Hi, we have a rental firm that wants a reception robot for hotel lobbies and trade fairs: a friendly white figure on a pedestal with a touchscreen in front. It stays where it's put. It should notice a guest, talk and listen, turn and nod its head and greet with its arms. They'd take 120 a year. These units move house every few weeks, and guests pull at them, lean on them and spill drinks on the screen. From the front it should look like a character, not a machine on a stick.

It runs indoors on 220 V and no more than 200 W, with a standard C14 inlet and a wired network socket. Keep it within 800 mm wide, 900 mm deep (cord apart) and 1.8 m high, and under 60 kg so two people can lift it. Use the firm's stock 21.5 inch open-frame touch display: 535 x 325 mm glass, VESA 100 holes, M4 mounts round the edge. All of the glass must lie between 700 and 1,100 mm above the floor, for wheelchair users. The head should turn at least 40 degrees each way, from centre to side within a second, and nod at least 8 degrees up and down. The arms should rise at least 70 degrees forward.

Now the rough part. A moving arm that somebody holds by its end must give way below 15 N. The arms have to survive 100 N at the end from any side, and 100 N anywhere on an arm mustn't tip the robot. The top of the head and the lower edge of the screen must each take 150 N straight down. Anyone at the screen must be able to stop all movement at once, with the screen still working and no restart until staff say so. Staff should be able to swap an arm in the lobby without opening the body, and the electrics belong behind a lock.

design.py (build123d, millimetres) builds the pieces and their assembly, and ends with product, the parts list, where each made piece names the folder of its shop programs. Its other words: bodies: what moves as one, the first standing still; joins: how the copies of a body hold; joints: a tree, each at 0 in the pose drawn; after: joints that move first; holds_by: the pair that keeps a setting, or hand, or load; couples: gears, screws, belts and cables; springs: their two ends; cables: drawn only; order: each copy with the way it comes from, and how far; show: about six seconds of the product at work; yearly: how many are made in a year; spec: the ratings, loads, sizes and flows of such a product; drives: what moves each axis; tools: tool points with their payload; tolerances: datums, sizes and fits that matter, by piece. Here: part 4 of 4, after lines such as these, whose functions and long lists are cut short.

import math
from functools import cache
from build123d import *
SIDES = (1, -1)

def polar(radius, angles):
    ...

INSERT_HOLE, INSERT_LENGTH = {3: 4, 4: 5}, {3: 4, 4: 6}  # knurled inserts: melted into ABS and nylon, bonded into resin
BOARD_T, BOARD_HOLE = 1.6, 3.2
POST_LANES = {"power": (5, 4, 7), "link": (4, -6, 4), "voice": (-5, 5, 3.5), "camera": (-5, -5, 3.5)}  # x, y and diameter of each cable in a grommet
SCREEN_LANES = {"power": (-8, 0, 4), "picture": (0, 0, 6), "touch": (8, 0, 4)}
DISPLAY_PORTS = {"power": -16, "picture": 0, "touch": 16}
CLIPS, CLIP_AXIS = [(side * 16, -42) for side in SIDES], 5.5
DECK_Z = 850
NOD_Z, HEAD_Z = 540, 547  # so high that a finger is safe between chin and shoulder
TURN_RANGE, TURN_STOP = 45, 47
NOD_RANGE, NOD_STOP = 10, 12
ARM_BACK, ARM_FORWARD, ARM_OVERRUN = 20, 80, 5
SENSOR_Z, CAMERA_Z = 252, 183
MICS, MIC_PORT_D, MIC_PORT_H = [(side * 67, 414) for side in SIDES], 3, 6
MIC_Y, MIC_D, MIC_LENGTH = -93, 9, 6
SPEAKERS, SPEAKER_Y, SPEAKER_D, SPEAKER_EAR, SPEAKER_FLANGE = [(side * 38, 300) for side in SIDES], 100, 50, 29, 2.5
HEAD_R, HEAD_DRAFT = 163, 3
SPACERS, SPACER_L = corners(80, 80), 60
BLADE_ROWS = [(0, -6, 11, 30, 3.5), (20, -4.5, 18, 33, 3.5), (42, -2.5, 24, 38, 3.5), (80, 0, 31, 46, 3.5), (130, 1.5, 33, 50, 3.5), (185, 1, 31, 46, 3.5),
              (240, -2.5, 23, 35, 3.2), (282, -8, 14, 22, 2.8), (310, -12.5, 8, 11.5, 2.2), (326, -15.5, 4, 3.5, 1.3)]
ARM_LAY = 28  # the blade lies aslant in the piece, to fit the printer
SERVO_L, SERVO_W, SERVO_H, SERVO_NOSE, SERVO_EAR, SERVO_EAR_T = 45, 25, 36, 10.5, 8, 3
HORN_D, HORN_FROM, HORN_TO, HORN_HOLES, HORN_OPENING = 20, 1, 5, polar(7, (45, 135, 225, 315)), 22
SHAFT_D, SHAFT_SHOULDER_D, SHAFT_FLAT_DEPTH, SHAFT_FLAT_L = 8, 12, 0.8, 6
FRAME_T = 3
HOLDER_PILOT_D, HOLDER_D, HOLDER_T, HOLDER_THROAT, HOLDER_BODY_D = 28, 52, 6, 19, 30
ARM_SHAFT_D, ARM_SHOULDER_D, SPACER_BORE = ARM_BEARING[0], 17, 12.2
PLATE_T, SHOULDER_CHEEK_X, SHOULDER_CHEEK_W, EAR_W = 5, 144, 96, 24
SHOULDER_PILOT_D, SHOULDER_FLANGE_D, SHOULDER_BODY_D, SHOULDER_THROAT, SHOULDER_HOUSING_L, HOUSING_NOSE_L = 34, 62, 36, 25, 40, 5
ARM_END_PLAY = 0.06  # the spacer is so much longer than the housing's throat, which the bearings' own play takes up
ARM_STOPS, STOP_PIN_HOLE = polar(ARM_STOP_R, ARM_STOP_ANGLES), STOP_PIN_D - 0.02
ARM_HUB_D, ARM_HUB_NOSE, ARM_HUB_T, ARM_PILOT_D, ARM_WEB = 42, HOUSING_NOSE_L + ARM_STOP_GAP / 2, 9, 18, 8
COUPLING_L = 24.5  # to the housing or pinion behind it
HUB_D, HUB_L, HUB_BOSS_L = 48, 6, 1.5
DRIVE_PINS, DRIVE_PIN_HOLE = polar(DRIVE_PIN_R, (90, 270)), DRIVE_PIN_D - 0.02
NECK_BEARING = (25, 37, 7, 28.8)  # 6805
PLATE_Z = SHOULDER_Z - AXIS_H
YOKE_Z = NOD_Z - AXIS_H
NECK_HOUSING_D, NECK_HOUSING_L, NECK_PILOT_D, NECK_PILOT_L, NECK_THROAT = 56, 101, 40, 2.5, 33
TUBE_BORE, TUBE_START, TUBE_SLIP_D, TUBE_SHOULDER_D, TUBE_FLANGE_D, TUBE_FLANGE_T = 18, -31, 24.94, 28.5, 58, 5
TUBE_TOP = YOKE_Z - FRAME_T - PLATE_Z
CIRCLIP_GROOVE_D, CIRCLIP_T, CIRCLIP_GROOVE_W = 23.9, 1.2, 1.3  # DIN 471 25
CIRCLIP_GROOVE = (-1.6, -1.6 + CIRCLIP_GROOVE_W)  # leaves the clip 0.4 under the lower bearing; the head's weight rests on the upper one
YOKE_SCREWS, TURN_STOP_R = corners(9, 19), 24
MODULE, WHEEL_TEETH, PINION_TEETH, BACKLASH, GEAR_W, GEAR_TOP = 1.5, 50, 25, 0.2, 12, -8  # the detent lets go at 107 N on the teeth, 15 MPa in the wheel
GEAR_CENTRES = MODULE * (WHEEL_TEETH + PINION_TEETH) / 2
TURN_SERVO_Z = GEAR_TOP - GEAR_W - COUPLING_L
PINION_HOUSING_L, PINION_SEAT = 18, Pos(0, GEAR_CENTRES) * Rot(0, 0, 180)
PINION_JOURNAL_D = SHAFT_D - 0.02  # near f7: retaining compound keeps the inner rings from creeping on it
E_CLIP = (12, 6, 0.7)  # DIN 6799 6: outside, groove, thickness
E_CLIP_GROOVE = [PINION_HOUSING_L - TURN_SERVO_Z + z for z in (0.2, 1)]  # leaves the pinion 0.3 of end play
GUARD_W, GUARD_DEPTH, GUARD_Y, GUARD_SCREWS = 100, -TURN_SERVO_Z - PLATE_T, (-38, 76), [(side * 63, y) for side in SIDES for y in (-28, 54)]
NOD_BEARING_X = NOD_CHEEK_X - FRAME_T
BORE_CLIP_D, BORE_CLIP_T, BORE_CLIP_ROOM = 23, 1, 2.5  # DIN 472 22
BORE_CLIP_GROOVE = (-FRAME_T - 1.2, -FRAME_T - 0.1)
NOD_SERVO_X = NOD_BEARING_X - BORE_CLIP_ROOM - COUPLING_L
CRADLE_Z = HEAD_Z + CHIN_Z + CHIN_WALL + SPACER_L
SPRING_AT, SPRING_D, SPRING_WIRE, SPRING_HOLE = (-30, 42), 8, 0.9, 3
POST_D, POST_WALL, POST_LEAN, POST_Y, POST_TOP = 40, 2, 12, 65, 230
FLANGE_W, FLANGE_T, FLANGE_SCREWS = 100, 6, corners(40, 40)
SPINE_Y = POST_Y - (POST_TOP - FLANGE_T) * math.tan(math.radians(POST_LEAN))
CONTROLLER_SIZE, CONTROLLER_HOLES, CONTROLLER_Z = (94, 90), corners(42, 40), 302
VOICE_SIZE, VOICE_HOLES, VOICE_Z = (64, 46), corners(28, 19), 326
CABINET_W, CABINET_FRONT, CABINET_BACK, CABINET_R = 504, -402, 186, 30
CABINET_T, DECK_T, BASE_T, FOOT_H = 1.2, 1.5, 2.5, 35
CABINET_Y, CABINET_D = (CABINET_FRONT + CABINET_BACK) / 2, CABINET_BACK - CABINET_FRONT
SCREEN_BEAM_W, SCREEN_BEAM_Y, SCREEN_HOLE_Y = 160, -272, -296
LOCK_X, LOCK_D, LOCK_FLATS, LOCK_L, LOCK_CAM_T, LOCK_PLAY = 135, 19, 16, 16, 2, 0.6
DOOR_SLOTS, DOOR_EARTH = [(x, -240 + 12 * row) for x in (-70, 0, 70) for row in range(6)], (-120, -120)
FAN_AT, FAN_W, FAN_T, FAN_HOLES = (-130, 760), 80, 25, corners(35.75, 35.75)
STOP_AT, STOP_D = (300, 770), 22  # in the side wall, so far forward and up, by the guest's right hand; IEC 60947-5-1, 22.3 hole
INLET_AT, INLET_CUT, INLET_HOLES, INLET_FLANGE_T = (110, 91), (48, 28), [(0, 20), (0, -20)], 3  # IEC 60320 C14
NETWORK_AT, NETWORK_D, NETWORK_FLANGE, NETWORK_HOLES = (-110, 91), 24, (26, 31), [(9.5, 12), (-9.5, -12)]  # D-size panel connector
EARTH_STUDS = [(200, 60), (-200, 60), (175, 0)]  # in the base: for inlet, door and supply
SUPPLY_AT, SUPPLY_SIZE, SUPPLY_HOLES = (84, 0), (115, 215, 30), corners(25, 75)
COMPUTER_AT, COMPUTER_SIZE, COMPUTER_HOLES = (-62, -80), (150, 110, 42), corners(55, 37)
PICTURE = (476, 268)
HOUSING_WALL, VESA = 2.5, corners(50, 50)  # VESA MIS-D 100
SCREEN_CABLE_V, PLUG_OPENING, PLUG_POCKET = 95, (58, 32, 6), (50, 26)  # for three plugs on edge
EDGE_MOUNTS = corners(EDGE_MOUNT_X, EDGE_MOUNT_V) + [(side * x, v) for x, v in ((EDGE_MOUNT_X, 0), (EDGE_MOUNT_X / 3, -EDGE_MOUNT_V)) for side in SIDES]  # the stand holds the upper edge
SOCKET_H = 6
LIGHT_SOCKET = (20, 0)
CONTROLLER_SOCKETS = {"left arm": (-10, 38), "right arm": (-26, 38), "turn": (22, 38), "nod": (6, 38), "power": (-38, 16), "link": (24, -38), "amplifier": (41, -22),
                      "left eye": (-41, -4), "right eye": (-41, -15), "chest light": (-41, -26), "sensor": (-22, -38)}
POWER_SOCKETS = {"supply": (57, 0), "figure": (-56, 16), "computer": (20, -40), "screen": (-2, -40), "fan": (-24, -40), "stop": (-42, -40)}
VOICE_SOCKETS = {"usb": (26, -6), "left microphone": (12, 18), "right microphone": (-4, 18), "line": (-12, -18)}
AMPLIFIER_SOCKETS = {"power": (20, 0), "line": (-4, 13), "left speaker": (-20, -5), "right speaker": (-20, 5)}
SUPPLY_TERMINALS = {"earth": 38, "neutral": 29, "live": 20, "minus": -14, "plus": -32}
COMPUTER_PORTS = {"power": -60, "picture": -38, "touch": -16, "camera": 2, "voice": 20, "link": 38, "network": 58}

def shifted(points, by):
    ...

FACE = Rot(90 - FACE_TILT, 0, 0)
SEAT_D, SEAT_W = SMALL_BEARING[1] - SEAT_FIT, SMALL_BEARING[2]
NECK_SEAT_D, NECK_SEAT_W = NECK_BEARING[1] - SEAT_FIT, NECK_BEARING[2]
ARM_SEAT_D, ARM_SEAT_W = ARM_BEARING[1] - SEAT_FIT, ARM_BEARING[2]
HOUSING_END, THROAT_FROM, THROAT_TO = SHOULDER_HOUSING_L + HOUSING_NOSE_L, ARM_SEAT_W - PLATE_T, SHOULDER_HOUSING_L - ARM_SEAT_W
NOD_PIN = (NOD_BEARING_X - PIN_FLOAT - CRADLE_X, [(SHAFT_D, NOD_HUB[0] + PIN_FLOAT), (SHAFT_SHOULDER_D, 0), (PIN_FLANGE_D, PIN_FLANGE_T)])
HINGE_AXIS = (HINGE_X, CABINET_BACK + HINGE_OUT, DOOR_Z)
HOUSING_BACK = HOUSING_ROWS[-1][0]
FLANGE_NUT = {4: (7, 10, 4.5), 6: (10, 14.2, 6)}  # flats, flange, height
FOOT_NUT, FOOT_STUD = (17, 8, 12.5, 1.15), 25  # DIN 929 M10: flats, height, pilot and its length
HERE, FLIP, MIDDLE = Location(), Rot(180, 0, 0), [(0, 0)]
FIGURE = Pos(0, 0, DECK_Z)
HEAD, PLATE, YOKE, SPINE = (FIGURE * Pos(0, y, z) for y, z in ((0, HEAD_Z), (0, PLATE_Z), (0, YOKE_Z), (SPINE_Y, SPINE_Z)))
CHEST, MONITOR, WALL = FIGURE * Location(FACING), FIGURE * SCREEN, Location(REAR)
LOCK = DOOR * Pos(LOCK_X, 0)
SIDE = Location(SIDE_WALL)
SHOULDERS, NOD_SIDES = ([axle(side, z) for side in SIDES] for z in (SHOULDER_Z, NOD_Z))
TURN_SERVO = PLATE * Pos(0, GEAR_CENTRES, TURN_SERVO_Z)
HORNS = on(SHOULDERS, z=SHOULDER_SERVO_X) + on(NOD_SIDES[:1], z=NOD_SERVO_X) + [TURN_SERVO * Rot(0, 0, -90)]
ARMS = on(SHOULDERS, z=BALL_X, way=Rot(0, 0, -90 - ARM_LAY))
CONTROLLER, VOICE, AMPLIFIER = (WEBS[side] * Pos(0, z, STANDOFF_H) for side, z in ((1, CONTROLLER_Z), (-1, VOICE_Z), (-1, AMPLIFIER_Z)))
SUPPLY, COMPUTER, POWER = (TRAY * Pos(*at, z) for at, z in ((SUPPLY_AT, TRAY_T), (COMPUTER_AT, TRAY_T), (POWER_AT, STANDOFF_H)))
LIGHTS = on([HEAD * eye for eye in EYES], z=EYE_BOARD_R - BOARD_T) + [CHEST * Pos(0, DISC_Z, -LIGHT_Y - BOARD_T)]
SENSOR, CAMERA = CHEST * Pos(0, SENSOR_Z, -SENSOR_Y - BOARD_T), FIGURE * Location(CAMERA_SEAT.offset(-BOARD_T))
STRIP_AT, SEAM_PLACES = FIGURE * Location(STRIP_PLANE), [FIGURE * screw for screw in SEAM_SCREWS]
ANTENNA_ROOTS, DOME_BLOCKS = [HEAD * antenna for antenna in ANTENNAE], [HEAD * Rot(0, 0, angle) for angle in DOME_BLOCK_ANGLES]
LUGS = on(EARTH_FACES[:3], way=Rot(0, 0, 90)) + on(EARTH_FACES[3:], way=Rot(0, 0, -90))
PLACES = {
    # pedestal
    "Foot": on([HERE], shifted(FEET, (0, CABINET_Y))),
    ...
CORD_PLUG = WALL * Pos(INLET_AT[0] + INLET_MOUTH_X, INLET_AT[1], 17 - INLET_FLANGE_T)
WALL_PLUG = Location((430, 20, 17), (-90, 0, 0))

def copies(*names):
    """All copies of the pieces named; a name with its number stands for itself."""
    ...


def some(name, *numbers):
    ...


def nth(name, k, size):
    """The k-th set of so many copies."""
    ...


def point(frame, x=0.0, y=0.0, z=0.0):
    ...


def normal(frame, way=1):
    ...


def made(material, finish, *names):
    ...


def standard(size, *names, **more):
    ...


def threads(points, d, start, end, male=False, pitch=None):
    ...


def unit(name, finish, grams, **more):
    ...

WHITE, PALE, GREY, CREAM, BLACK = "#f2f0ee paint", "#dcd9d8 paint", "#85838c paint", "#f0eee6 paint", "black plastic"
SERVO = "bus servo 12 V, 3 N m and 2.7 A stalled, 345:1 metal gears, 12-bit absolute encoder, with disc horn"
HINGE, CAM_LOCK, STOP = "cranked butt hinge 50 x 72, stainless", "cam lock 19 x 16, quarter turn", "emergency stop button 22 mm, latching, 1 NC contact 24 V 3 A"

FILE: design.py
NOD_BEARING = "self-aligning ball bearing 108, 8 x 22 x 7"
DISPLAY = "21.5 inch open-frame display 1920 x 1080 with edge-to-edge capacitive touch glass and M4 edge mounts, 12 V 25 W"
DISPLAY_BACK = HOUSING_BACK + HOUSING_WALL
STRIPS = ("Left flank strip", "Left shoulder strip", "Right flank strip", "Right shoulder strip")
STRIP_INSERTS = (some("Seam insert", 1, 2, 3), ["Seam insert-4"], some("Seam insert", 5, 6, 7), ["Seam insert-8"])
SERVO_HOSTS = copies("Servo bracket", "Gear guard")

PIECES = {
    **made("ABS", WHITE, "Torso front", "Torso back", "Head dome", "Chin pan"),
    **made("ABS", GREY, "Chest panel"),
    **made("ABS", "#f0eee6 plastic", "Screen housing"),
    **made("foam", "black rubber", "Screen gasket"),
    **made("PC", "black clear", "Visor"),
    **made("acrylic", "#1414ff plastic", "Eye diffuser"),
    **made("resin", WHITE, "Arm", "Ball cap", "Support cover"),
    **made("PA12", WHITE, "Antenna"),
    **made("resin", PALE, "Sensor bar", "Camera bar", "Lower bar"),
    **made("resin", "#e9e8de plastic", "Chest disc"),
    **made("resin", "#3c3a40 paint", "Neck collar"),
    **made("resin", BLACK, "Eye mask"),
    **made("PA12", "grey plastic", "Chest carrier", "Back carrier"),
    **made("ABS", "white plastic", "Dome block", *STRIPS),
    **made("acetal (POM)", "white plastic", "Neck wheel"),
    **made("aluminium 6061-T6", "aluminium", "Neck housing", "Neck tube", "Shoulder housing", "Nod housing", "Pinion housing", "Drive hub", "Arm hub", "Nod hub"),
    **made("mild steel S235", "zinc steel", "Shoulder plate", "Nod yoke"),
    **made("aluminium 5052-H32", "aluminium", "Spine", "Servo bracket", "Gear guard", "Neck retainer", "Head cradle", "Tray"),
    **made("free-cutting steel 11SMnPb30", "blackened steel", "Nod pin", "Neck pinion", "Bearing spacer"),
    **made("alloy steel 42CrMo4", "blackened steel", "Shoulder shaft", "Nod shaft", "Detent ring"),  # the shafts from quenched and tempered bar
    **made("spring steel", "steel", "Balance spring"),
    **made("mild steel S235", CREAM, "Post", "Post flange", "Base plate"),
    **made("steel DC01", CREAM, "Cabinet", "Deck", "Deck beam", "Screen beam", "Drip roof", "Handle plate"),
    **made("aluminium 5052-H32", CREAM, "Rear door"),
    **made("mild steel S235", "black paint", "Screen stand"),
    **made("FR4", "green plastic", "Controller board", "Power board", "Light board"),
    **standard("ISO7380 M3x6", "Eye screw"),
    **standard("ISO7380 M3x8", "Collar screw", "Board screw", "Guard screw", "Servo screw", "Retainer screw", "Yoke screw", "Pin screw", "Spacer screw", "Dome screw"),
    **standard("ISO7380 M3x10", "Socket screw", "Neck screw", "Hub screw, thread lock"),
    **standard("ISO7380 M3x12", "Wheel screw, thread lock"),
    **standard("ISO7380 M3x14", "Nod hub screw"),
    **standard("ISO7380 M4x6", "Unit screw", "Hinge screw"),
    **standard("ISO7380 M4x8", "Cam screw, thread lock", "Bracket screw", "Cover screw", "Tray screw"),
    **standard("ISO7380 M4x10", "Chest screw", "Back screw"),
    **standard("ISO7380 M4x12", "Housing screw", "Shoulder screw", "Display screw"),
    **standard("ISO7380 M4x14", "Plate screw"),
    **standard("ISO7380 M4x20", "Buffer screw"),
    **standard("ISO7380 M4x30", "Fan screw"),
    **standard("ISO7380 M6x12", "Stand screw"),
    **standard("ISO7380 M6x16", "Post screw", "Spine screw", "Handle screw", finish="blackened steel"),
    **standard("ISO4026 M4x8", "Set screw, thread lock"),
    **standard("ISO10642 M3x8", "Seam screw", finish="zinc steel"),
    **standard("TAPPING 2.9x9.5", "Light screw", "Sensor screw", "Speaker screw"),
    **standard("TAPPING 2.9x13", "Antenna screw"),
    **standard("ISO10511 M3", "Network nut"),
    **standard("ISO7040 M8", "Shaft nut"),
    **standard("ISO7089 M8", "Shaft washer"),
    **standard("DIN6799 6", "Pinion clip"),
    **standard("ISO2338 4x12", "Drive pin"),
    **standard("ISO2338 6x20", "Arm stop pin"),
    **standard("ISO2338 6x10", "Turn stop pin"),
    **standard("CLINCH M3", "Socket nut", "Servo nut", "Pin nut"),
    **standard("CLINCH M4", "Hinge nut", "Plate nut", "Back nut", "Housing nut", "Bracket nut", "Buffer nut", "Cover nut"),
    **standard("CLINCH M6", "Beam nut", "Stand nut", "Handle nut"),
    **standard("STANDOFF M3x10", "Board post"),
    **standard("STANDOFF M4x12", "Tray post"),
    **standard("STUD M4x12", "Earth stud"),
    **standard("INSERT M3x4", "Dome insert", "Seam insert", "Collar insert", "Eye insert"),
    **standard("BEARING 608", "Pinion bearing outer", "Pinion bearing inner"),
    **standard("BEARING 6001", "Bearing outer", "Bearing inner"),
    **standard("BEARING 6805", "Neck bearing outer", "Neck bearing inner"),
    **standard("MAGNET 8x3", "Magnet"),
    "Chest insert": unit("headed heat-set insert M4 x 6, head 8 x 0.8", "brass", 0.6, material="brass", threads=threads(MIDDLE, 4, 0, -INSERT_LENGTH[4])),
    "Circlip": unit("circlip DIN 471 25 x 1.2", "blackened steel", 2, material="spring steel", flexible=True),
    "Nod circlip": unit("circlip DIN 472 22 x 1", "blackened steel", 1, material="spring steel", flexible=True),
    "Detent plunger": unit("smooth spring plunger 6 x 15 with captive hardened 5 mm ball, heavy spring, 40 to 60 N over 1.6 mm", "stainless steel", 2.5, material="stainless steel"),
    "Cam washer": unit("washer DIN 7349 4.3 x 12 x 1.6", "zinc steel", 1.2, material="steel"),
    "Antenna washer": unit("washer 3.2 x 16 x 1", "zinc steel", 1.5, material="steel"),
    "Antenna pad": unit("rubber washer 3.2 x 16 x 1.5", "black rubber", 0.4, material="rubber EPDM"),
    **{name: unit("two-part polyurethane adhesive, gap filling", "grey rubber", grams, material="polyurethane rubber")
       for name, grams in (("Block bed", 0.8), ("Mask bed", 10), ("Chest bed", 36), ("Back bed", 17))},
    "Nod bearing outer": unit(NOD_BEARING, "steel", 10, material="bearing steel 100Cr6"),
    "Nod bearing inner": unit(NOD_BEARING, "steel", 4, material="bearing steel 100Cr6"),
    "Arm screw, thread lock": unit("flanged button head screw ISO 7380-2 M4x16", "blackened steel", 2, material="steel", threads=threads(MIDDLE, 4, 0, -16, True)),
    "Edge screw, nylon patch": unit("flanged button head screw ISO 7380-2 M4x8 with nylon patch", "zinc steel", 1.4, material="steel", threads=threads(MIDDLE, 4, 0, -8, True)),  # a liquid lock would crack the ABS
    **{name: unit(f"serrated flange nut M{d}", "zinc steel", grams, material="steel", threads=threads(MIDDLE, d, 0, FLANGE_NUT[d][2]))
       for name, d, grams in (("Fan nut", 4, 1.4), ("Earth nut", 4, 1.4), ("Spine nut", 6, 3.3))},
    "Foot nut": unit("weld nut DIN 929 M10", "steel", 10, material="mild steel S235", threads=threads(MIDDLE, 10, 0, FOOT_NUT[1])),
    "Foot": unit("levelling foot M10 x 25 with lock nut, rubber pad 48", BLACK, 70, threads=threads(MIDDLE, 10, FOOT_H - FOOT_NUT[1], 12 + FOOT_STUD, True)),
    "Head spacer": unit("hexagon spacer M3 x 60", "aluminium", 4, material="aluminium", threads=threads(MIDDLE, 3, 0, 9) + threads(MIDDLE, 3, SPACER_L, SPACER_L - 9)),
    "Buffer post": unit("spacer sleeve 8 x 4.3 x 15", "zinc steel", 4, material="steel"),
    "Nod buffer": unit("rubber sleeve 11 x 15 for an 8 mm post", "black rubber", 1, material="rubber"),
    "Post grommet": unit("split rubber grommet with strain relief for four cables, 30 mm hole", "black rubber", 5, material="rubber"),
    "Screen grommet": unit("split rubber grommet with strain relief for three cables, 30 mm hole", "black rubber", 5, material="rubber"),
    "Cable bush": unit("nylon cable bush for a 30 mm hole", BLACK, 2, material="PA6"),
    "Neck bush": unit("nylon cable bush for an 18 mm hole", BLACK, 1, material="PA6"),
    "Cable clip": unit("self-adhesive cable clip 14 x 14", "white plastic", 1),
    "Earth lug": unit("crimp ring terminal M4, 1.5 mm2", "tin", 1, material="copper"),
    "Fixed leaf": unit(HINGE, "stainless steel", 38),
    "Door leaf": unit(HINGE, "stainless steel", 32),
    "Lock body": unit(CAM_LOCK, "chrome", 20, threads=threads(MIDDLE, LOCK_D, 0, LOCK_L, True, 1)),
    "Lock plug": unit(CAM_LOCK, "chrome", 15, threads=threads(MIDDLE, 4, LOCK_L + LOCK_CAM_T, LOCK_L - 7)),
    "Lock nut": unit("thin nut M19x1", "zinc steel", 3, threads=threads(MIDDLE, LOCK_D, 0, 3, pitch=1)),
    "Lock cam": unit("cranked cam 28 for a cam lock", "zinc steel", 11, material="steel"),
    "Servo": unit(SERVO, BLACK, 72),
    "Servo horn": unit(SERVO, "aluminium", 4, threads=threads(HORN_HOLES, 3, HORN_TO, HORN_FROM)),
    "Display": unit(DISPLAY, "black paint", 1200, threads=threads(VESA + EDGE_MOUNTS, 4, DISPLAY_BACK, DISPLAY_BACK + 8)),
    "Display panel": unit(DISPLAY, "#2470d8 plastic", 1500),
    "Display glass": unit(DISPLAY, "black clear", 1300),
    "Computer": unit("fanless computer 12 V 24 W with HDMI, USB, RS-485, LAN and WLAN", "dark grey paint", 850, threads=threads(COMPUTER_HOLES, 4, 0, 6)),
    "Power supply": unit("enclosed power supply 220 V to 12 V 17 A 200 W", "aluminium", 660, threads=threads(SUPPLY_HOLES, 4, 0, 6)),
    "Fan": unit("fan 80 x 25, 12 V 1.4 W", BLACK, 80),
    "Mains inlet": unit("IEC 60320 C14 inlet 250 V 10 A with two-pole switch and T3.15 A fuse", BLACK, 35),
    "Cord plug": unit("IEC 60320 C13 connector of the mains cord, 250 V 10 A", BLACK, 30),
    "Wall plug": unit("three-pin plug of the mains cord, 250 V 10 A", BLACK, 40),
    "Network socket": unit("RJ45 panel coupler", BLACK, 20),
    "Stop button": unit(STOP, "#c0281e plastic", 45, threads=threads(MIDDLE, STOP_D, 0, 14, True, 1)),
    "Stop button nut": unit("fixing nut M22x1", BLACK, 3, threads=threads(MIDDLE, STOP_D, 0, 5, pitch=1)),
    "Handle": unit("bow handle, 160 mm between M6 holes, for 500 N", "black paint", 150, material="aluminium"),
    "Voice board": unit("USB voice board with echo cancelling, 5 V 1 W", "green plastic", 18),
    "Amplifier": unit("class D amplifier module 12 V, 2 x 5 W", "green plastic", 14),
    "Speaker": unit("loudspeaker 50 mm, 8 ohm 5 W, with foam gasket", BLACK, 60),
    "Microphone": unit("electret microphone 6 mm in rubber boot, 3 V", "black rubber", 1),
    "Camera": unit("USB camera module 2 megapixel with 3.7 mm cone lens, 5 V 1 W", BLACK, 15),
    "Presence sensor": unit("infrared presence sensor module, 5 m, 5 V 0.1 W", "#d8d5d2 plastic", 12),
}


def coupled(k):
    """A servo's horn and the shaft behind its detent count as one, as they are under 2 N m"""
    own = ("Servo horn", "Drive hub", "Detent ring")
    return [f"{name}-{k}" for name in own] + nth("Hub screw, thread lock", k, 4) + nth("Drive pin", k, 2) + nth("Detent plunger", k, 2)


def arm_body(k):
    own = ("Shoulder shaft", "Bearing spacer", "Arm hub", "Set screw, thread lock", "Shaft washer", "Shaft nut", "Arm", "Ball cap", "Magnet")
    return coupled(k) + [f"{name}-{k}" for name in own] + nth("Arm stop pin", k, 2) + nth("Arm screw, thread lock", k, 4) + some("Bearing inner", k, k + 2)


BODIES = {
    "frame": ["Base plate-1"],
    "left arm": arm_body(1),
    "right arm": arm_body(2),
    "pinion": coupled(4) + copies("Neck pinion", "Pinion bearing inner", "Pinion clip"),
    "neck": copies("Neck tube", "Neck bearing inner", "Turn stop pin", "Circlip", "Neck wheel", "Wheel screw, thread lock", "Neck bush", "Nod yoke", "Yoke screw", "Servo-3", "Servo bracket-3", "Bracket nut", "Bracket screw",
                   "Nod housing", "Housing nut", "Nod bearing outer", "Nod circlip", "Buffer nut", "Buffer post", "Nod buffer", "Buffer screw", "Balance spring")
    + nth("Servo nut", 3, 4) + nth("Servo screw", 3, 4) + nth("Housing screw", 1, 6),
    "head": coupled(3) + copies("Nod shaft", "Nod hub", "Set screw, thread lock-3", "Shaft nut-3", "Nod hub screw", "Nod pin", "Nod bearing inner", "Pin nut", "Pin screw", "Head cradle",
                                "Head spacer", "Spacer screw", "Chin pan", "Head dome", "Dome block", "Block bed", "Dome insert", "Dome screw", "Eye mask", "Mask bed", "Visor", "Eye diffuser", "Eye insert", "Eye screw",
                                "Antenna", "Antenna pad", "Antenna washer", "Antenna screw", "Cable clip")
    + nth("Light board", 1, 2),
    "door": copies("Rear door", "Door leaf", "Lock body", "Lock nut", "Earth stud-4", "Earth lug-4", "Earth nut-4") + nth("Hinge nut", 2, 4) + nth("Hinge screw", 2, 4),
    "lock": copies("Lock plug", "Lock cam", "Cam washer", "Cam screw, thread lock"),
}


def joined(how, host, *names):
    return [[copy, host, how] for copy in copies(*names)]


def paired(how, name, hosts):
    return [[copy, host, how] for copy, host in zip(copies(name), copies(*hosts))]


JOINS = [
    *joined("weld", "Cabinet-1", "Base plate", "Deck", "Deck beam", "Screen beam", "Drip roof", "Handle plate"),
    *joined("weld", "Base plate-1", "Foot nut"),
    *joined("weld", "Deck-1", "Deck beam", "Screen beam"),
    *joined("weld", "Post-1", "Post flange"),
    *joined("press", "Base plate-1", "Tray post", *nth("Earth stud", 1, 3)),
    *joined("press", "Deck-1", "Cover nut"),
    *joined("press", "Cabinet-1", "Socket nut", *nth("Hinge nut", 1, 4)),
    *joined("press", "Rear door-1", "Earth stud-4", *nth("Hinge nut", 2, 4)),
    *joined("press", "Deck beam-1", "Beam nut"),
    *joined("press", "Tray-1", *nth("Board post", 1, 4)),
    *joined("press", "Mains inlet-1", "Cord plug"),  # plugged in
    *joined("press", "Screen beam-1", "Stand nut"),
    *(join for k in (1, 2) for join in joined("press", f"Handle plate-{k}", *nth("Handle nut", k, 2))),
    *joined("press", "Spine-1", "Plate nut", "Back nut", *copies("Board post")[4:]),
    *(join for k, host in enumerate(SERVO_HOSTS, 1) for join in joined("press", host, *nth("Servo nut", k, 4)) + joined("press", f"Drive hub-{k}", *nth("Drive pin", k, 2))),
    *joined("press", "Nod yoke-1", "Bracket nut", "Buffer nut", "Housing nut"),
    *paired("press", "Nod buffer", ("Buffer post",)),
    *joined("press", "Head cradle-1", "Pin nut"),
    *joined("press", "Neck housing-1", "Neck bearing outer"),
    *joined("press", "Neck tube-1", "Turn stop pin"),
    *joined("press", "Neck tube-1", "Neck bearing inner"),  # a push fit, held by shoulder and circlip
    *paired("press", "Bearing outer", ("Shoulder housing", "Shoulder housing")),
    *paired("press", "Nod bearing outer", ("Nod housing",)),
    *joined("press", "Pinion housing-1", "Pinion bearing outer"),
    *joined("glue", "Neck pinion-1", "Pinion bearing inner"),
    *paired("press", "Bearing inner", ("Shoulder shaft", "Shoulder shaft")),  # push fits, clamped between shoulder, spacer and hub
    *paired("press", "Nod bearing inner", ("Nod shaft", "Nod pin")),  # push fits; the pin has no shoulder at its ring, and finds its place in it
    *(join for k in (1, 2) for join in joined("press", f"Arm hub-{k}", *nth("Arm stop pin", k, 2))),
    *joined("snap", "Neck tube-1", "Circlip"),
    *joined("snap", "Neck pinion-1", "Pinion clip"),
    *paired("snap", "Nod circlip", ("Nod housing",)),
    *paired("glue", "Magnet", ("Ball cap",)),
    *paired("magnet", "Magnet", ("Shoulder shaft",)),
    *paired("press", "Dome insert", ("Dome block",)),  # knurled, and melted in
    *joined("glue", "Head dome-1", "Block bed", "Mask bed"),
    *paired("glue", "Block bed", ("Dome block",)),
    *joined("glue", "Eye mask-1", "Mask bed", "Visor", "Eye diffuser", "Eye insert"),
    *joined("glue", "Neck collar-1", "Collar insert"),
    *joined("glue", "Torso front-1", "Chest bed", "Chest carrier", "Chest panel", "Chest disc", "Sensor bar", "Camera bar", "Lower bar", *STRIPS),
    *joined("press", "Chest carrier-1", "Chest insert"),  # knurled, and melted in
    *(join for strip, inserts in zip(copies(*STRIPS), STRIP_INSERTS) for join in joined("press", strip, *inserts)),  # knurled, and melted in
    *joined("glue", "Chest carrier-1", "Chest bed", "Microphone"),
    *joined("glue", "Head cradle-1", "Cable clip"),
    *joined("press", "Deck beam-1", "Post grommet"),
    *joined("press", "Screen beam-1", "Screen grommet"),
    *joined("press", "Spine-1", "Cable bush"),
    *joined("press", "Neck tube-1", "Neck bush"),
    *joined("glue", "Torso back-1", "Back bed", "Back carrier"),
    *joined("glue", "Back carrier-1", "Back bed"),
    *joined("glue", "Display-1", "Screen gasket"),
]

# ---- Order of assembly
UP, DOWN, FORWARD, BEHIND = [0, 0, 1], [0, 0, -1], [0, -1, 0], [0, 1, 0]


def put(way, travel, *names):
    return {"put": copies(*names), "from": way, "travel": travel}


def group(name, first, *steps):
    return {"group": name, "steps": [{"put": copies(first)}, *steps]}


def fit(name, way, travel):
    return {"put": [f"@{name}"], "from": way, "travel": travel}


def through_door(names, *moves):
    """From their place by some moves to the door's opening, and out."""
    return {"put": copies(*names), "path": [*moves, [0, CABINET_D, 0]]}


def outward(k, way=1):
    """Along x, away from the middle on side k."""
    return [way * SIDES[k - 1], 0, 0]


def bearing(name, k, way):
    return put(way, 20, f"{name} outer-{k}", f"{name} inner-{k}")


def servo_unit(name, k):
    """Built and tightened on the bench, with the servo at its zero."""
    out, inward = normal(HORNS[k - 1]), normal(HORNS[k - 1], -1)
    return group(name, SERVO_HOSTS[k - 1], put(out, 10, *nth("Servo nut", k, 4)), put(inward, 40, f"Servo-{k}", f"Servo horn-{k}"), put(inward, 45, *nth("Servo screw", k, 4)),
                 group(f"{name} hub", f"Drive hub-{k}", put(out, 20, *nth("Drive pin", k, 2))), fit(f"{name} hub", out, 40), put(out, 40, *nth("Hub screw, thread lock", k, 4)))


def slide_in(name, side):
    """From the front, and then outward until its pins are in the ring."""
    return {"put": [f"@{name}"], "path": [outward(side, -8), [0, -130, 0]]}


def detent(k):
    """The plungers are greased and slid into the head, where they lie unloaded. The ring's cone then presses their balls in."""
    return [*(put(normal(PLACES["Detent plunger"][n - 1]), 40, f"Detent plunger-{n}") for n in (2 * k - 1, 2 * k)), put(normal(HORNS[k - 1], -1), 15, f"Detent ring-{k}")]


def shoulder(k):
    """The outer bearing is pressed in by both rings, until it meets the spacer."""
    out, inward, name = outward(k), outward(k, -1), ("left", "right")[k - 1]
    return [
        group(f"{name} shoulder", f"Shoulder housing-{k}", bearing("Bearing", k, inward), put(out, 45, f"Bearing spacer-{k}"), bearing("Bearing", k + 2, out), put(inward, 85, f"Shoulder shaft-{k}")),
        fit(f"{name} shoulder", out, 40),
        put(out, 85, *nth("Shoulder screw", k, 4)),
        group(f"{name} hub", f"Arm hub-{k}", put(out, 25, *nth("Arm stop pin", k, 2))),
        fit(f"{name} hub", out, 40), put(DOWN, 20, f"Set screw, thread lock-{k}"), put(out, 15, f"Shaft washer-{k}"), put(out, 15, f"Shaft nut-{k}"),
        *detent(k),
        servo_unit(f"{name} drive", k),
        slide_in(f"{name} drive", k),
        put(UP, 80, *nth("Plate screw", k + 1, 2)),
    ]


def turn_drive():
    return [group("pinion", "Neck pinion", *detent(4)), fit("pinion", DOWN, 60), put(outward(2), 20, "Pinion clip"),
            servo_unit("turn drive", 4), fit("turn drive", DOWN, 40), put(DOWN, 80, "Guard screw")]


def nod_axis():
    left, right = outward(1), outward(2)
    return [put(left, 25, "Nod hub"), put(left, 20, "Nod hub screw"), put(right, 25, "Nod pin"), put(right, 15, "Pin screw"),
            group("nod shaft", "Nod shaft", *detent(3)), {"put": ["@nod shaft"], "path": [outward(1, -42), [0, -130, 0]]}, put(DOWN, 20, "Set screw, thread lock-3"), put(left, 15, "Shaft nut-3"),
            servo_unit("nod drive", 3), slide_in("nod drive", 1), put(UP, 100, "Bracket screw"),
            *(put(outward(k), 30, f"{name}-{k}") for k in (1, 2) for name in ("Buffer post", "Nod buffer", "Buffer screw"))]


def arm(k):
    return [put(outward(k), 50, f"Arm-{k}"), put(outward(k), 40, *nth("Arm screw, thread lock", k, 4)),
            group(f"cap {k}", f"Ball cap-{k}", put(outward(k, -1), 10, f"Magnet-{k}")), fit(f"cap {k}", outward(k), 30)]


def along_seam(name, travel, *names):
    """Each along its own axis."""
    return [put(normal(at), travel, copy) for copy, at in zip(copies(name), SEAM_PLACES) if copy in (names or copies(name))]


def eye(k):
    frame = LIGHTS[k - 1]
    return [put(normal(frame), 10, f"Eye diffuser-{k}"), put(normal(frame, -1), 10, *nth("Eye insert", k, 2)), put(normal(frame, -1), 20, f"Light board-{k}"),
            put(normal(frame, -1), 15, *nth("Eye screw", k, 2))]


def antenna(k):
    root = ANTENNA_ROOTS[k - 1]
    return [put(normal(root), 10, f"Antenna-{k}"), *(put(normal(root, -1), 20, f"Antenna {name}-{k}") for name in ("pad", "washer", "screw"))]


ORDER = [
    {"put": ["Base plate-1"]},
    put(DOWN, 15, "Foot nut"),
    put(DOWN, 20, "Tray post", *nth("Earth stud", 1, 3)),
    group("cabinet", "Cabinet", put(FORWARD, 10, "Socket nut", *nth("Hinge nut", 1, 4)),  # these nuts are pressed into the flat blank
          *(step for k in (1, 2) for step in (group(f"handle plate {k}", f"Handle plate-{k}", put(outward(k, -1), 10, *nth("Handle nut", k, 2))), fit(f"handle plate {k}", outward(k, -1), 30))),
          put(outward(1, -1), 20, "Drip roof"),
          group("deck", "Deck", put(DOWN, 10, "Cover nut"),
                group("post beam", "Deck beam", put(DOWN, 10, "Beam nut")), fit("post beam", DOWN, 20),
                group("screen beam", "Screen beam", put(DOWN, 10, "Stand nut")), fit("screen beam", DOWN, 20)),
          fit("deck", UP, 40)),
    fit("cabinet", UP, 30),  # then welded and coated, with threads and earth studs masked
    put(DOWN, 40, "Foot"),
    through_door(["Fan"], [0, -10, 0], [130, 0, -300]), put(BEHIND, 35, "Fan screw"), through_door(["Fan nut"], [0, -10, 0], [130, 0, -300]),
    put(outward(1), 45, "Stop button"), through_door(["Stop button nut"], [-50, 0, 0], [-200, 0, -300]),
    *(step for k in (1, 2) for step in (put(outward(k), 60, f"Handle-{k}"), put(outward(k), 60, *nth("Handle screw", k, 2)))),
    put(BEHIND, 45, "Mains inlet", "Network socket"), put(BEHIND, 15, "Socket screw"), through_door(["Network nut"], [0, -40, 0], [0, 0, 300]),
    *(through_door([f"{name}-{k}"], [0, 0, 200], [-x, 0, 0]) for k, (x, _) in enumerate(EARTH_STUDS, 1) for name in ("Earth lug", "Earth nut")),
    group("tray", "Tray", put(DOWN, 15, *nth("Board post", 1, 4)), put(UP, 20, "Power supply", "Computer", "Power board"), put(DOWN, 10, "Unit screw"), put(UP, 10, *nth("Board screw", 1, 4))),
    {"put": ["@tray"], "path": [[0, 0, 150], [0, 450, 0]]},
    through_door(["Tray screw"], [0, 0, 200]),
    through_door(["Post grommet", "Screen grommet"], [0, 0, -300]),
    group("post", "Post", put(DOWN, 10, "Post flange-1"), put(UP, 10, "Post flange-2")),
    fit("post", UP, 20), put(UP, 25, "Post screw"),
    group("spine", "Spine", put(DOWN, 10, "Plate nut"), put(FORWARD, 10, "Back nut"), put(outward(2), 15, *nth("Board post", 2, 4)), put(outward(1), 15, *copies("Board post")[8:])),
    fit("spine", UP, 20), put(UP, 25, "Spine screw", "Cable bush"), put(DOWN, 15, "Spine nut"),
    put(outward(1), 15, "Controller board"), put(outward(1), 15, *nth("Board screw", 2, 4)),
    put(outward(2), 15, "Voice board", "Amplifier"), put(outward(2), 15, *copies("Board screw")[8:]),
    group("neck", "Shoulder plate",
          group("pinion housing", "Pinion housing", bearing("Pinion bearing", 1, DOWN), bearing("Pinion bearing", 2, UP)),
          fit("pinion housing", UP, 20), put(UP, 30, *nth("Housing screw", 3, 3)),
          group("neck housing", "Neck housing", put(DOWN, 20, "Neck bearing outer-1", "Neck bearing inner-1"), put(UP, 20, "Neck bearing outer-2", "Neck bearing inner-2")),
          fit("neck housing", UP, 20), put(DOWN, 15, "Neck screw"),
          group("collar", "Neck collar", put(UP, 70, "Collar insert"), put(UP, 70, "Neck retainer"), put(UP, 70, "Collar screw")),
          fit("collar", UP, 65), put(UP, 70, "Retainer screw"),
          group("neck tube", "Neck tube", put(UP, 15, "Turn stop pin", "Neck bush-2"), put(DOWN, 15, "Neck bush-1")),
          fit("neck tube", UP, 195), put(DOWN, 35, "Circlip"), put(DOWN, 35, "Neck wheel"), *(put(outward(k), 15, f"Wheel screw, thread lock-{k}") for k in (1, 2)),
          *turn_drive()),
    fit("neck", UP, 90), put(UP, 20, *nth("Plate screw", 1, 2)),
    *shoulder(1), *shoulder(2),

    group("nod", "Nod yoke", put(DOWN, 10, "Bracket nut"), *(put(outward(k, -1), 10, f"Buffer nut-{k}", *nth("Housing nut", k, 3)) for k in (1, 2)),
          *(step for k in (1, 2) for step in (group(f"nod bearing {k}", f"Nod housing-{k}", bearing("Nod bearing", k, outward(k, -1)), put(outward(k, -1), 10, f"Nod circlip-{k}")),
                                             fit(f"nod bearing {k}", outward(k), 15), put(outward(k), 20, *nth("Housing screw", k, 3)))),
          group("cradle", "Head cradle", *(put(outward(k, -1), 10, *nth("Pin nut", k, 3)) for k in (1, 2)), put(DOWN, 10, "Head spacer"), put(UP, 15, "Cable clip", *nth("Spacer screw", 1, 4))),
          fit("cradle", UP, 90), *nod_axis(), put(BEHIND, 30, "Balance spring"),
          put(DOWN, 50, "Chin pan"), put(DOWN, 15, *nth("Spacer screw", 2, 4))),
    fit("nod", UP, 60), put(UP, 110, "Yoke screw"),
    group("dome", "Head dome",
          group("face", "Eye mask", *eye(1), *eye(2), put(normal(FACE), 30, "Visor"), put(normal(FACE), 90, "Mask bed")),
          {"put": ["@face"], "path": [[0, 39, -46], [0, 0, -200]]},
          *antenna(1), *antenna(2),
          *(step for k in (1, 2, 3, 4) for step in (group(f"block {k}", f"Dome block-{k}", put(DOWN, 10, f"Dome insert-{k}"), put(UP, 20, f"Block bed-{k}")), fit(f"block {k}", DOWN, 30)))),
    fit("dome", UP, 90), put(DOWN, 15, "Dome screw"),
    group("chest", "Torso front",
          group("chest carrier", "Chest carrier", put(BEHIND, 15, "Chest insert", "Microphone", "Light board-3", "Presence sensor"), put(BEHIND, 15, *nth("Sensor screw", 1, 2), "Light screw"),
                put(normal(CAMERA, -1), 35, "Camera"), put(normal(CAMERA, -1), 15, *nth("Sensor screw", 2, 2)), put(FORWARD, 60, "Chest bed")),
          fit("chest carrier", BEHIND, 160), put(FORWARD, 160, "Chest panel"), put(FORWARD, 20, "Chest disc", "Sensor bar", "Camera bar", "Lower bar"),
          *(step for strip, inserts in zip(STRIPS, STRIP_INSERTS) for step in (group(strip.lower(), strip, *along_seam("Seam insert", 10, *inserts)), fit(strip.lower(), BEHIND, 30)))),
    fit("chest", FORWARD, 170), put(BEHIND, 20, "Chest screw"),
    group("back", "Torso back", group("speakers", "Back carrier", put(FORWARD, 20, "Speaker"), put(FORWARD, 25, "Speaker screw"), put(BEHIND, 40, "Back bed")), fit("speakers", FORWARD, 140)),
    fit("back", BEHIND, 170), *along_seam("Seam screw", 15), put(BEHIND, 55, "Back screw"),
    put(BEHIND, 150, "Support cover"), put(UP, 70, "Cover screw"),
    *arm(1), *arm(2),
    group("screen", "Screen stand", put(normal(MONITOR), 20, "Screen housing"),
          {"group": "display", "steps": [{"put": copies("Display", "Display panel", "Display glass")}, put(normal(MONITOR, -1), 30, "Screen gasket")]},
          fit("display", normal(MONITOR), 40), put(normal(MONITOR, -1), 15, "Display screw"), put(normal(MONITOR, -1), 15, "Edge screw, nylon patch")),
    fit("screen", UP, 30), put(UP, 120, "Stand screw"),
    group("door", "Rear door", put(FORWARD, 10, *nth("Hinge nut", 2, 4)), put(BEHIND, 15, "Earth stud-4"), put(FORWARD, 15, "Earth lug-4"), put(FORWARD, 15, "Earth nut-4"),
          put(BEHIND, 25, "Lock body", "Lock plug"), put(FORWARD, 25, "Lock nut"), put(FORWARD, 25, "Lock cam"), put(FORWARD, 15, "Cam washer"), put(FORWARD, 15, "Cam screw, thread lock"),
          *(put(BEHIND, 15, f"Fixed leaf-{k}", f"Door leaf-{k}") for k in (1, 2)), put(BEHIND, 15, *nth("Hinge screw", 2, 4))),
    {"put": ["@door"], "path": [[-9, 0, 0], [0, 40, 0]]},
    put(BEHIND, 15, *nth("Hinge screw", 1, 4)),
    put(BEHIND, 25, "Cord plug"), put(UP, 20, "Wall plug"),
]

# ---- Cables


def cable(d, colour, *route):
    """A cable through corners that are rounded to four diameters; a body's name holds for the corners after it."""
    body, stops = "frame", []
    for entry in route:
        if isinstance(entry, str):
            body = entry
        else:
            stops.append((body, Vector(*entry)))
    legs = [b - a for (_, a), (_, b) in zip(stops, stops[1:])]
    wanted = [0, *(4 * d * math.tan(math.radians(a.get_angle(b)) / 2) + 0.5 for a, b in zip(legs, legs[1:])), 0]
    room = [min(1, (leg.length - 1) / (a + b)) for leg, a, b in zip(legs, wanted, wanted[1:])]
    through = [(*stops[0], legs[0])]
    for k, (body, corner) in enumerate(stops[1:-1]):
        cut = wanted[k + 1] * min(room[k:k + 2])
        through += [(body, corner - legs[k].normalized() * cut, legs[k]), (body, corner + legs[k + 1].normalized() * cut, legs[k + 1])]
    through.append((*stops[-1], legs[-1]))
    return {"d": d, "finish": f"{colour} rubber", "through": [[body, [round(v, 1) for v in at], [round(v, 3) for v in way.normalized()]] for body, at, way in through]}


def figure(x, y, z):
    return x, y, DECK_Z + z


def plug(frame, at, z, lead):
    """The end of a cable in a socket, and the corner before it."""
    return [point(frame, *at, z), point(frame, *at, z + lead)]


def from_power(name, lead):
    return plug(POWER, POWER_SOCKETS[name], BOARD_T, lead)


def from_computer(name, lead, z):
    x, y, height = point(COMPUTER, COMPUTER_PORTS[name], COMPUTER_SIZE[1] / 2 - 4, 22)
    return [(x, y, height), (x, y + lead, height), (x, y + lead, z)]


def from_supply(name, lead):
    return [point(SUPPLY, SUPPLY_TERMINALS[name], SUPPLY_SIZE[1] / 2 + y, 16) for y in (-2, lead)]


def from_lug(k, lead):
    return [point(LUGS[k - 1], x, 0, 2) for x in (16.5, 16.5 + lead)]


def from_web(frame, at, z, lead, y):
    """From a socket on one of the spine's boards round the front or rear edge of its web."""
    end, corner = plug(frame, at, z, lead)
    return [end, corner, (corner[0], y, corner[2])]


def from_controller(name, lead, y):
    return from_web(CONTROLLER, CONTROLLER_SOCKETS[name], BOARD_T, lead, y)


def from_voice(name, lead, y):
    return from_web(VOICE, VOICE_SOCKETS[name], BOARD_T + SOCKET_H, lead, y)


def from_amplifier(name, lead, y):
    return from_web(AMPLIFIER, AMPLIFIER_SOCKETS[name], BOARD_T + SOCKET_H, lead, y)


def over_to(route, x):
    """Carries a route on along x."""
    return [*route, (x, *route[-1][1:])]


def up_post(name, top):
    dx, dy, _ = POST_LANES[name]
    return [(dx, POST_Y + dy, DECK_Z - 120), figure(dx, POST_Y + dy, FLANGE_T), figure(dx, SPINE_Y + dy, POST_TOP), figure(dx, SPINE_Y + dy, top)]


def up_to_display(name):
    x = SCREEN_LANES[name][0]
    return [(x, SCREEN_HOLE_Y, DECK_Z - 150), figure(x, SCREEN_HOLE_Y, 14), *plug(MONITOR, (DISPLAY_PORTS[name], SCREEN_CABLE_V), DISPLAY_BACK + 4, -20)[::-1]]


def to_servo(k, lead):
    return plug(PLACES["Servo"][k - 1], (SERVO_L - SERVO_NOSE - 8, 0), 4 - SERVO_H, -lead)[::-1]


def through_neck(route, x, y):
    """Under the gear guard and up the neck's bore; the length in the bore takes the twist."""
    return [*over_to(route, 40), figure(x, y, 296), figure(x, y, PLATE_Z + TURN_SERVO_Z - 8), "neck", figure(x, y, YOKE_Z - 4)]


def shoulder_lead(k, route):
    side, (corner, end) = SIDES[k - 1], to_servo(k, 30)
    return cable(3, "black", *route, (side * 112, route[-1][1], end[2]), (corner[0], route[-1][1], end[2]), corner, end)


def eye_lead(k, name):
    """Past its clip it makes a loop, so that the dome lifts off far enough to pull the plug."""
    side, clip = SIDES[k - 1], PLACES["Cable clip"][k - 1]
    lane, loop = (-2, -5 * side), [point(clip, side * x, y, z) for x, y, z in ((0, -18, 80), (30, 70, 80), (40, 70, 30))]
    return cable(3, "grey", *through_neck(from_controller(name, 22, -48), *lane), figure(*lane, NOD_Z + 15),
                 "head", point(clip, 0, 26, CLIP_AXIS), point(clip, 0, -18, CLIP_AXIS), *loop, *plug(LIGHTS[k - 1], LIGHT_SOCKET, 0, -30)[::-1])


def microphone_lead(k, name, y):
    x, z = MICS[k - 1]
    route = from_voice(name, 22 + 4 * k, y)
    return cable(2, "grey", *route, figure(route[-1][0], y, z - 8), figure(x - 14, y - 8, z - 4), figure(x, y - 14, z), figure(x, MIC_Y, z))


def speaker_lead(k, name):
    x, z = SPEAKERS[k - 1]
    route = over_to(from_amplifier(name, 14, 73), x - 36)
    return cable(2, "red", *route, figure(x - 36, SPEAKER_Y - 17, z), figure(x - 15, SPEAKER_Y - 17, z))


def inlet(x, z, lead):
    return plug(WALL, (INLET_AT[0] + x, INLET_AT[1] + z), 30, lead)


# Supply rails and what hangs on them
# 220 V mains: cord, C14 inlet with two-pole switch and T3.15 A fuse, live and neutral of 0.75 mm2 on insulated receptacles, to the supply's guarded
#   terminals. Earth runs from the inlet to a stud of its own in the base; two more studs there earth the supply and the door. Cabinet and deck are welded to the base.
# 12 V, 17 A from the supply to the power board, which fuses four branches: computer 3 A, display 3 A, logic 3 A (fan, relay coil, controller,
#   amplifier) and servos 7.5 A. Each pole is two wires of 1.3 mm2, drawn as one
# Servo rail, 12 V, 3.6 A at rated torque and 7.2 A at most, as each servo is limited to twice its rated current: through the power board's 16 A relay and a MOSFET in
#   series, and up the post to the controller board, in six cores of 1 mm2: two for the servos, one for the logic, three returns. The latching stop
#   button opens both. The relay feeds its own coil, and so stays open until staff press a key on the power board, behind the rear door.
#   The MOSFET closes slowly after the relay, which so takes no inrush. The servos wake without torque, and the controller, which
#   senses the rail, leaves them so until staff reset it at the screen.
# Each servo has its own driver and absolute encoder, and takes 12 V, 1.8 A at most, and the bus wire by one 3-core lead from the controller,
#   behind a resettable fuse that holds 1.1 A and cuts a stalled servo off.
# 5 V, 1 A from the controller's converter: its chip, the RS-485 link to the computer, the presence sensor, and three light boards of 0.1 A, each
#   on a 2-core lead and switched by a MOSFET.
# 5 V from the computer's USB: camera, touch glass, and the voice board, which takes both microphones and feeds the amplifier and its speakers.
CABLES = [
    cable(7, "black", point(WALL_PLUG, z=30), (WALL_PLUG.position.X, 130, 3.5), (400, 330, 3.5), (200, 400, 3.5), point(CORD_PLUG, z=-150), point(CORD_PLUG, z=-60)),
    cable(2.5, "brown", *inlet(-7, -4, 25), *from_supply("live", 25)[::-1]),
    cable(2.5, "blue", *inlet(7, -4, 25), *from_supply("neutral", 25)[::-1]),
    cable(3, "yellow", *inlet(0, 6, 25), (165, 131, 97), *from_lug(1, 35)[::-1]),
    cable(3, "yellow", *from_lug(3, 25), (165, 66, 65), (156, 95, 65), *from_supply("earth", 27)[::-1]),
    cable(3, "yellow", *from_lug(2, 30), (-130, 110, 165), (-90, 140, 245), "door", (DOOR_EARTH[0], CABINET_BACK - 14, 230), *from_lug(4, 25)[::-1]),
    cable(3.5, "red", *from_supply("plus", 22), (44, 89, 105), *from_power("supply", 50)[::-1]),
    cable(3.5, "black", *from_supply("minus", 26), (62, 93, 113), *plug(POWER, shifted([POWER_SOCKETS["supply"]], (0, -5))[0], BOARD_T, 58)[::-1]),
    cable(4, "black", *from_power("computer", 60), *from_computer("power", 26, 119)[::-1]),
    cable(4, "black", *from_power("screen", 110), *up_to_display("power")),
    cable(6, "black", *from_computer("picture", 36, 205), *up_to_display("picture")),
    cable(4, "grey", *from_computer("touch", 30, 165), *up_to_display("touch")),
    cable(5, "blue", *from_computer("network", 30, 145), (NETWORK_AT[0], 110, 145), *plug(WALL, NETWORK_AT, 28, 48)[::-1]),
    cable(2.5, "red", *from_power("fan", 120), (FAN_AT[0], CABINET_BACK - 20, 660), point(WALL, FAN_AT[0], FAN_AT[1] - FAN_W / 2, 20)),
    cable(4, "yellow", *from_power("stop", 140), (150, -STOP_AT[0], 640), *plug(SIDE, STOP_AT, 40, 46)[::-1]),
    cable(7, "black", *from_power("figure", 160), *up_post("power", CONTROLLER_Z + 16), figure(50, -68, CONTROLLER_Z + 16), *from_controller("power", 38, -68)[::-1]),
    cable(4, "grey", *from_computer("link", 30, 245), *up_post("link", 266), figure(48, -52, 266), *from_controller("link", 24, -52)[::-1]),
    cable(3.5, "black", *from_computer("voice", 30, 245), *up_post("voice", VOICE_Z - 6), figure(-48, -50, VOICE_Z - 6), *from_voice("usb", 22, -50)[::-1]),
    cable(3.5, "black", *from_computer("camera", 30, 245), *up_post("camera", 276), figure(-62, -62, 276), figure(-62, -62, CAMERA_Z - 26), *plug(CAMERA, (0, 10), -5, -34)[::-1]),
    shoulder_lead(1, from_controller("left arm", 25, -62)),
    shoulder_lead(2, over_to(from_controller("right arm", 17, -62), -112)),
    cable(3, "black", *from_controller("turn", 18, 76), figure(68, 76, 318), figure(60, GEAR_CENTRES, 272), *to_servo(4, 26)),
    cable(3, "black", *through_neck([*from_controller("nod", 33, -44), figure(70, -44, 308)], -4, 0), *to_servo(3, 16)),
    eye_lead(1, "left eye"),
    eye_lead(2, "right eye"),
    cable(3, "grey", *from_controller("chest light", 16, -70), figure(LIGHT_SOCKET[0], -96, 300), *plug(LIGHTS[2], LIGHT_SOCKET, 0, -14)[::-1]),
    cable(2.5, "grey", *from_controller("sensor", 14, -58), figure(50, -96, 284), figure(0, -100, 284), *plug(SENSOR, (0, 9), -7, -24)[::-1]),
    cable(2.5, "red", *from_controller("amplifier", 16, 76), figure(72, 76, 270), figure(-70, 74, 250), figure(-112, 70, 250), *plug(AMPLIFIER, AMPLIFIER_SOCKETS["power"], BOARD_T + SOCKET_H, 22)[::-1]),
    cable(2, "grey", *plug(VOICE, VOICE_SOCKETS["line"], BOARD_T + SOCKET_H, 14), *plug(AMPLIFIER, AMPLIFIER_SOCKETS["line"], BOARD_T + SOCKET_H, 14)[::-1]),
    microphone_lead(1, "left microphone", -60),
    microphone_lead(2, "right microphone", -56),
    speaker_lead(1, "left speaker"),
    speaker_lead(2, "right speaker"),
]


def blade_point(frame, row):
    down, out, *_ = BLADE_ROWS[row]
    return point(frame, *polar(down, [ARM_LAY])[0], out)


def held(*features):
    return {"general": "ISO 2768-mK", "features": [feature for some_features in features for feature in some_features]}


def fits(band, d, *levels):
    """The band on a turned piece's seats, journals or grooves."""
    return [{"at": [-d / 2, 0, z], "size": band, "ra": 0.8} for z in levels]


def faces(r, *levels, within=0.05):
    """Shoulders and groove walls that a stack of bearings and clips rests on."""
    return [{"at": [-r, 0, z], "place": within} for z in levels]


def pin_holes(points, d, z):
    return [{"at": [x - d / 2, y, z], "size": "JS7"} for x, y in points]


product = {
    "name": "Lobby reception robot on a touchscreen pedestal",
    "yearly": 120,
    "pieces": PIECES,
    "bodies": BODIES,
    "joins": JOINS,
    "joints": [  # pins stop the arms 5 degrees past their range and the turn 2; rubber on steel posts stops the nod 2 past. At both stops the chin clears a shoulder by at least 25
        {"name": "head turn", "type": "hinge", "on": "frame", "moves": "neck", "at": point(PLATE), "axis": UP, "range": [-TURN_RANGE, TURN_RANGE]},
        {"name": "turn pinion", "type": "hinge", "on": "frame", "moves": "pinion", "at": point(TURN_SERVO), "axis": UP},
        {"name": "head nod", "type": "hinge", "on": "neck", "moves": "head", "at": point(NOD_SIDES[0]), "axis": [1, 0, 0], "range": [-NOD_RANGE, NOD_RANGE]},
        *({"name": f"{name} swing", "type": "hinge", "on": "frame", "moves": name, "at": point(frame), "axis": [-1, 0, 0], "range": [-ARM_BACK, ARM_FORWARD]}
          for name, frame in zip(("left arm", "right arm"), ARMS)),
        {"name": "door", "type": "hinge", "on": "frame", "moves": "door", "at": list(HINGE_AXIS), "axis": UP, "range": [0, 180], "after": {"lock": 90}, "holds_by": "hand"},
        {"name": "lock", "type": "hinge", "on": "door", "moves": "lock", "at": point(LOCK), "axis": BEHIND, "range": [0, 90], "holds_by": ["Lock plug-1", "Lock body-1"]},
    ],
    "couples": [{"follows": "turn pinion", "drive": "head turn", "ratio": -WHEEL_TEETH / PINION_TEETH, "between": ["Neck pinion-1", "Neck wheel-1"]}],
    "drives": [  # the detents limit each peak
        {"joint": "head turn", "by": ["Servo-4", "Servo horn-4"], "rated": 1.8, "peak": 3.6, "speed": 60},
        {"joint": "head nod", "by": ["Servo-3", "Servo horn-3"], "rated": 1, "peak": 2, "speed": 40},
        {"joint": "left arm swing", "by": ["Servo-1", "Servo horn-1"], "rated": 1, "peak": 2, "speed": 60},
        {"joint": "right arm swing", "by": ["Servo-2", "Servo horn-2"], "rated": 1, "peak": 2, "speed": 60},
    ],
    "tools": [{"on": f"Arm-{k + 1}", "at": blade_point(frame, -1), "payload_kg": 0} for k, frame in enumerate(ARMS)],
    "springs": [{"copy": "Balance spring-1", "from": ["neck", point(YOKE, *SPRING_AT)], "to": ["head", point(FIGURE, *SPRING_AT, CRADLE_Z)]}],
    "cables": CABLES,
    "order": ORDER,
    "show": [
        {"light": True, "move": {"head turn": -35, "head nod": -5, "right arm swing": 55}, "seconds": 1},
        {"move": {"head turn": -18, "head nod": 9, "right arm swing": 80, "left arm swing": -15}, "seconds": 0.7},
        {"move": {"head turn": 10, "head nod": -8, "right arm swing": 35, "left arm swing": 30}, "seconds": 0.9},
        {"move": {"head turn": 42, "head nod": 0, "right arm swing": -15, "left arm swing": 78}, "seconds": 1},
        {"move": {"head turn": 0, "head nod": 10, "right arm swing": 50, "left arm swing": 50}, "seconds": 1.3},
        {"move": {"head turn": 0, "head nod": 0, "right arm swing": 0, "left arm swing": 0}, "seconds": 1.1},
    ],
    "tolerances": {
        "Neck housing": held(fits("JS7", NECK_SEAT_D, NECK_SEAT_W / 2, NECK_HOUSING_L - NECK_SEAT_W / 2), faces(NECK_THROAT / 2 + 1, NECK_SEAT_W, NECK_HOUSING_L - NECK_SEAT_W)),
        "Neck tube": held(fits("h7", NECK_BEARING[0], NECK_HOUSING_L / 2), fits("js8", TUBE_SLIP_D, TUBE_START / 4), fits("h12", CIRCLIP_GROOVE_D, sum(CIRCLIP_GROOVE) / 2),
                          faces(CIRCLIP_GROOVE_D / 2 + 0.25, CIRCLIP_GROOVE[0]), faces(NECK_BEARING[0] / 2 + 0.8, NECK_HOUSING_L), pin_holes([(0, -TURN_STOP_R)], STOP_PIN_HOLE, TUBE_TOP - TUBE_FLANGE_T / 2)),
        "Neck wheel": held(fits("H9", NECK_BEARING[0], -GEAR_W / 2)),
        "Pinion housing": held(fits("JS7", SEAT_D, SEAT_W / 2 - PLATE_T, PINION_HOUSING_L - SEAT_W / 2), faces(HOLDER_THROAT / 2 + 1, SEAT_W - PLATE_T, PINION_HOUSING_L - SEAT_W)),
        "Neck pinion": held(fits("js7", PINION_JOURNAL_D, GUARD_DEPTH + SEAT_W / 2), faces(SHAFT_D / 2 + 1, GUARD_DEPTH), faces(E_CLIP[1] / 2 + 0.5, E_CLIP_GROOVE[1])),
        "Shoulder housing": held(fits("JS7", ARM_SEAT_D, THROAT_FROM - ARM_SEAT_W / 2, THROAT_TO + ARM_SEAT_W / 2), faces(SHOULDER_THROAT / 2 + 1, THROAT_FROM, THROAT_TO - ARM_END_PLAY, within=0.02)),
        "Bearing spacer": held(faces(ARM_SHOULDER_D / 2 - 1, THROAT_TO - THROAT_FROM, within=0.02)),
        "Nod housing": held(fits("JS7", SEAT_D, SEAT_W / 2 - FRAME_T), faces(HOLDER_THROAT / 2 + 1, SEAT_W - FRAME_T), faces(BORE_CLIP_D / 2 - 0.25, BORE_CLIP_GROOVE[0])),
        "Shoulder shaft": held(fits("h6", ARM_SHAFT_D, COUPLING_L + ARM_SEAT_W / 2)),
        "Nod shaft": held(fits("h6", SHAFT_D, NOD_BEARING_X - NOD_SERVO_X + SEAT_W / 2)),
        "Nod pin": held(fits("h6", SHAFT_D, NOD_PIN[0] + SEAT_W / 2)),
        "Arm hub": held(fits("H7", ARM_SHAFT_D, 0), pin_holes(ARM_STOPS, STOP_PIN_HOLE, -ARM_HUB_T / 2)),
        "Nod hub": held(fits("H7", SHAFT_D, 0)),
        "Drive hub": held(fits("H8", SHAFT_D, HUB_L / 2), pin_holes(DRIVE_PINS, DRIVE_PIN_HOLE, HUB_L / 2)),
    },
    "spec": {
        "grams": 56000,
        "volts": 220,
        "watts": 200,
        "mates": [["Screen stand-1", "VESA 100"]],
        "loads": [  # a guest pulls an arm aside by its end or pushes it onto its stop, or leans on the head or on the screen's edge
            {"on": "Arm-1", "newtons": 100, "way": [1, 0, 0], "at": blade_point(ARMS[0], -3)},
            {"on": "Arm-2", "newtons": 100, "way": BEHIND, "at": blade_point(ARMS[1], -3)},
            {"on": "Head dome-1", "newtons": 150, "way": DOWN, "at": point(HEAD, z=HEAD_R)},
            {"on": "Display glass-1", "newtons": 150, "way": DOWN, "at": point(MONITOR, 0, -PICTURE[1] / 2)},
        ],
    },
}
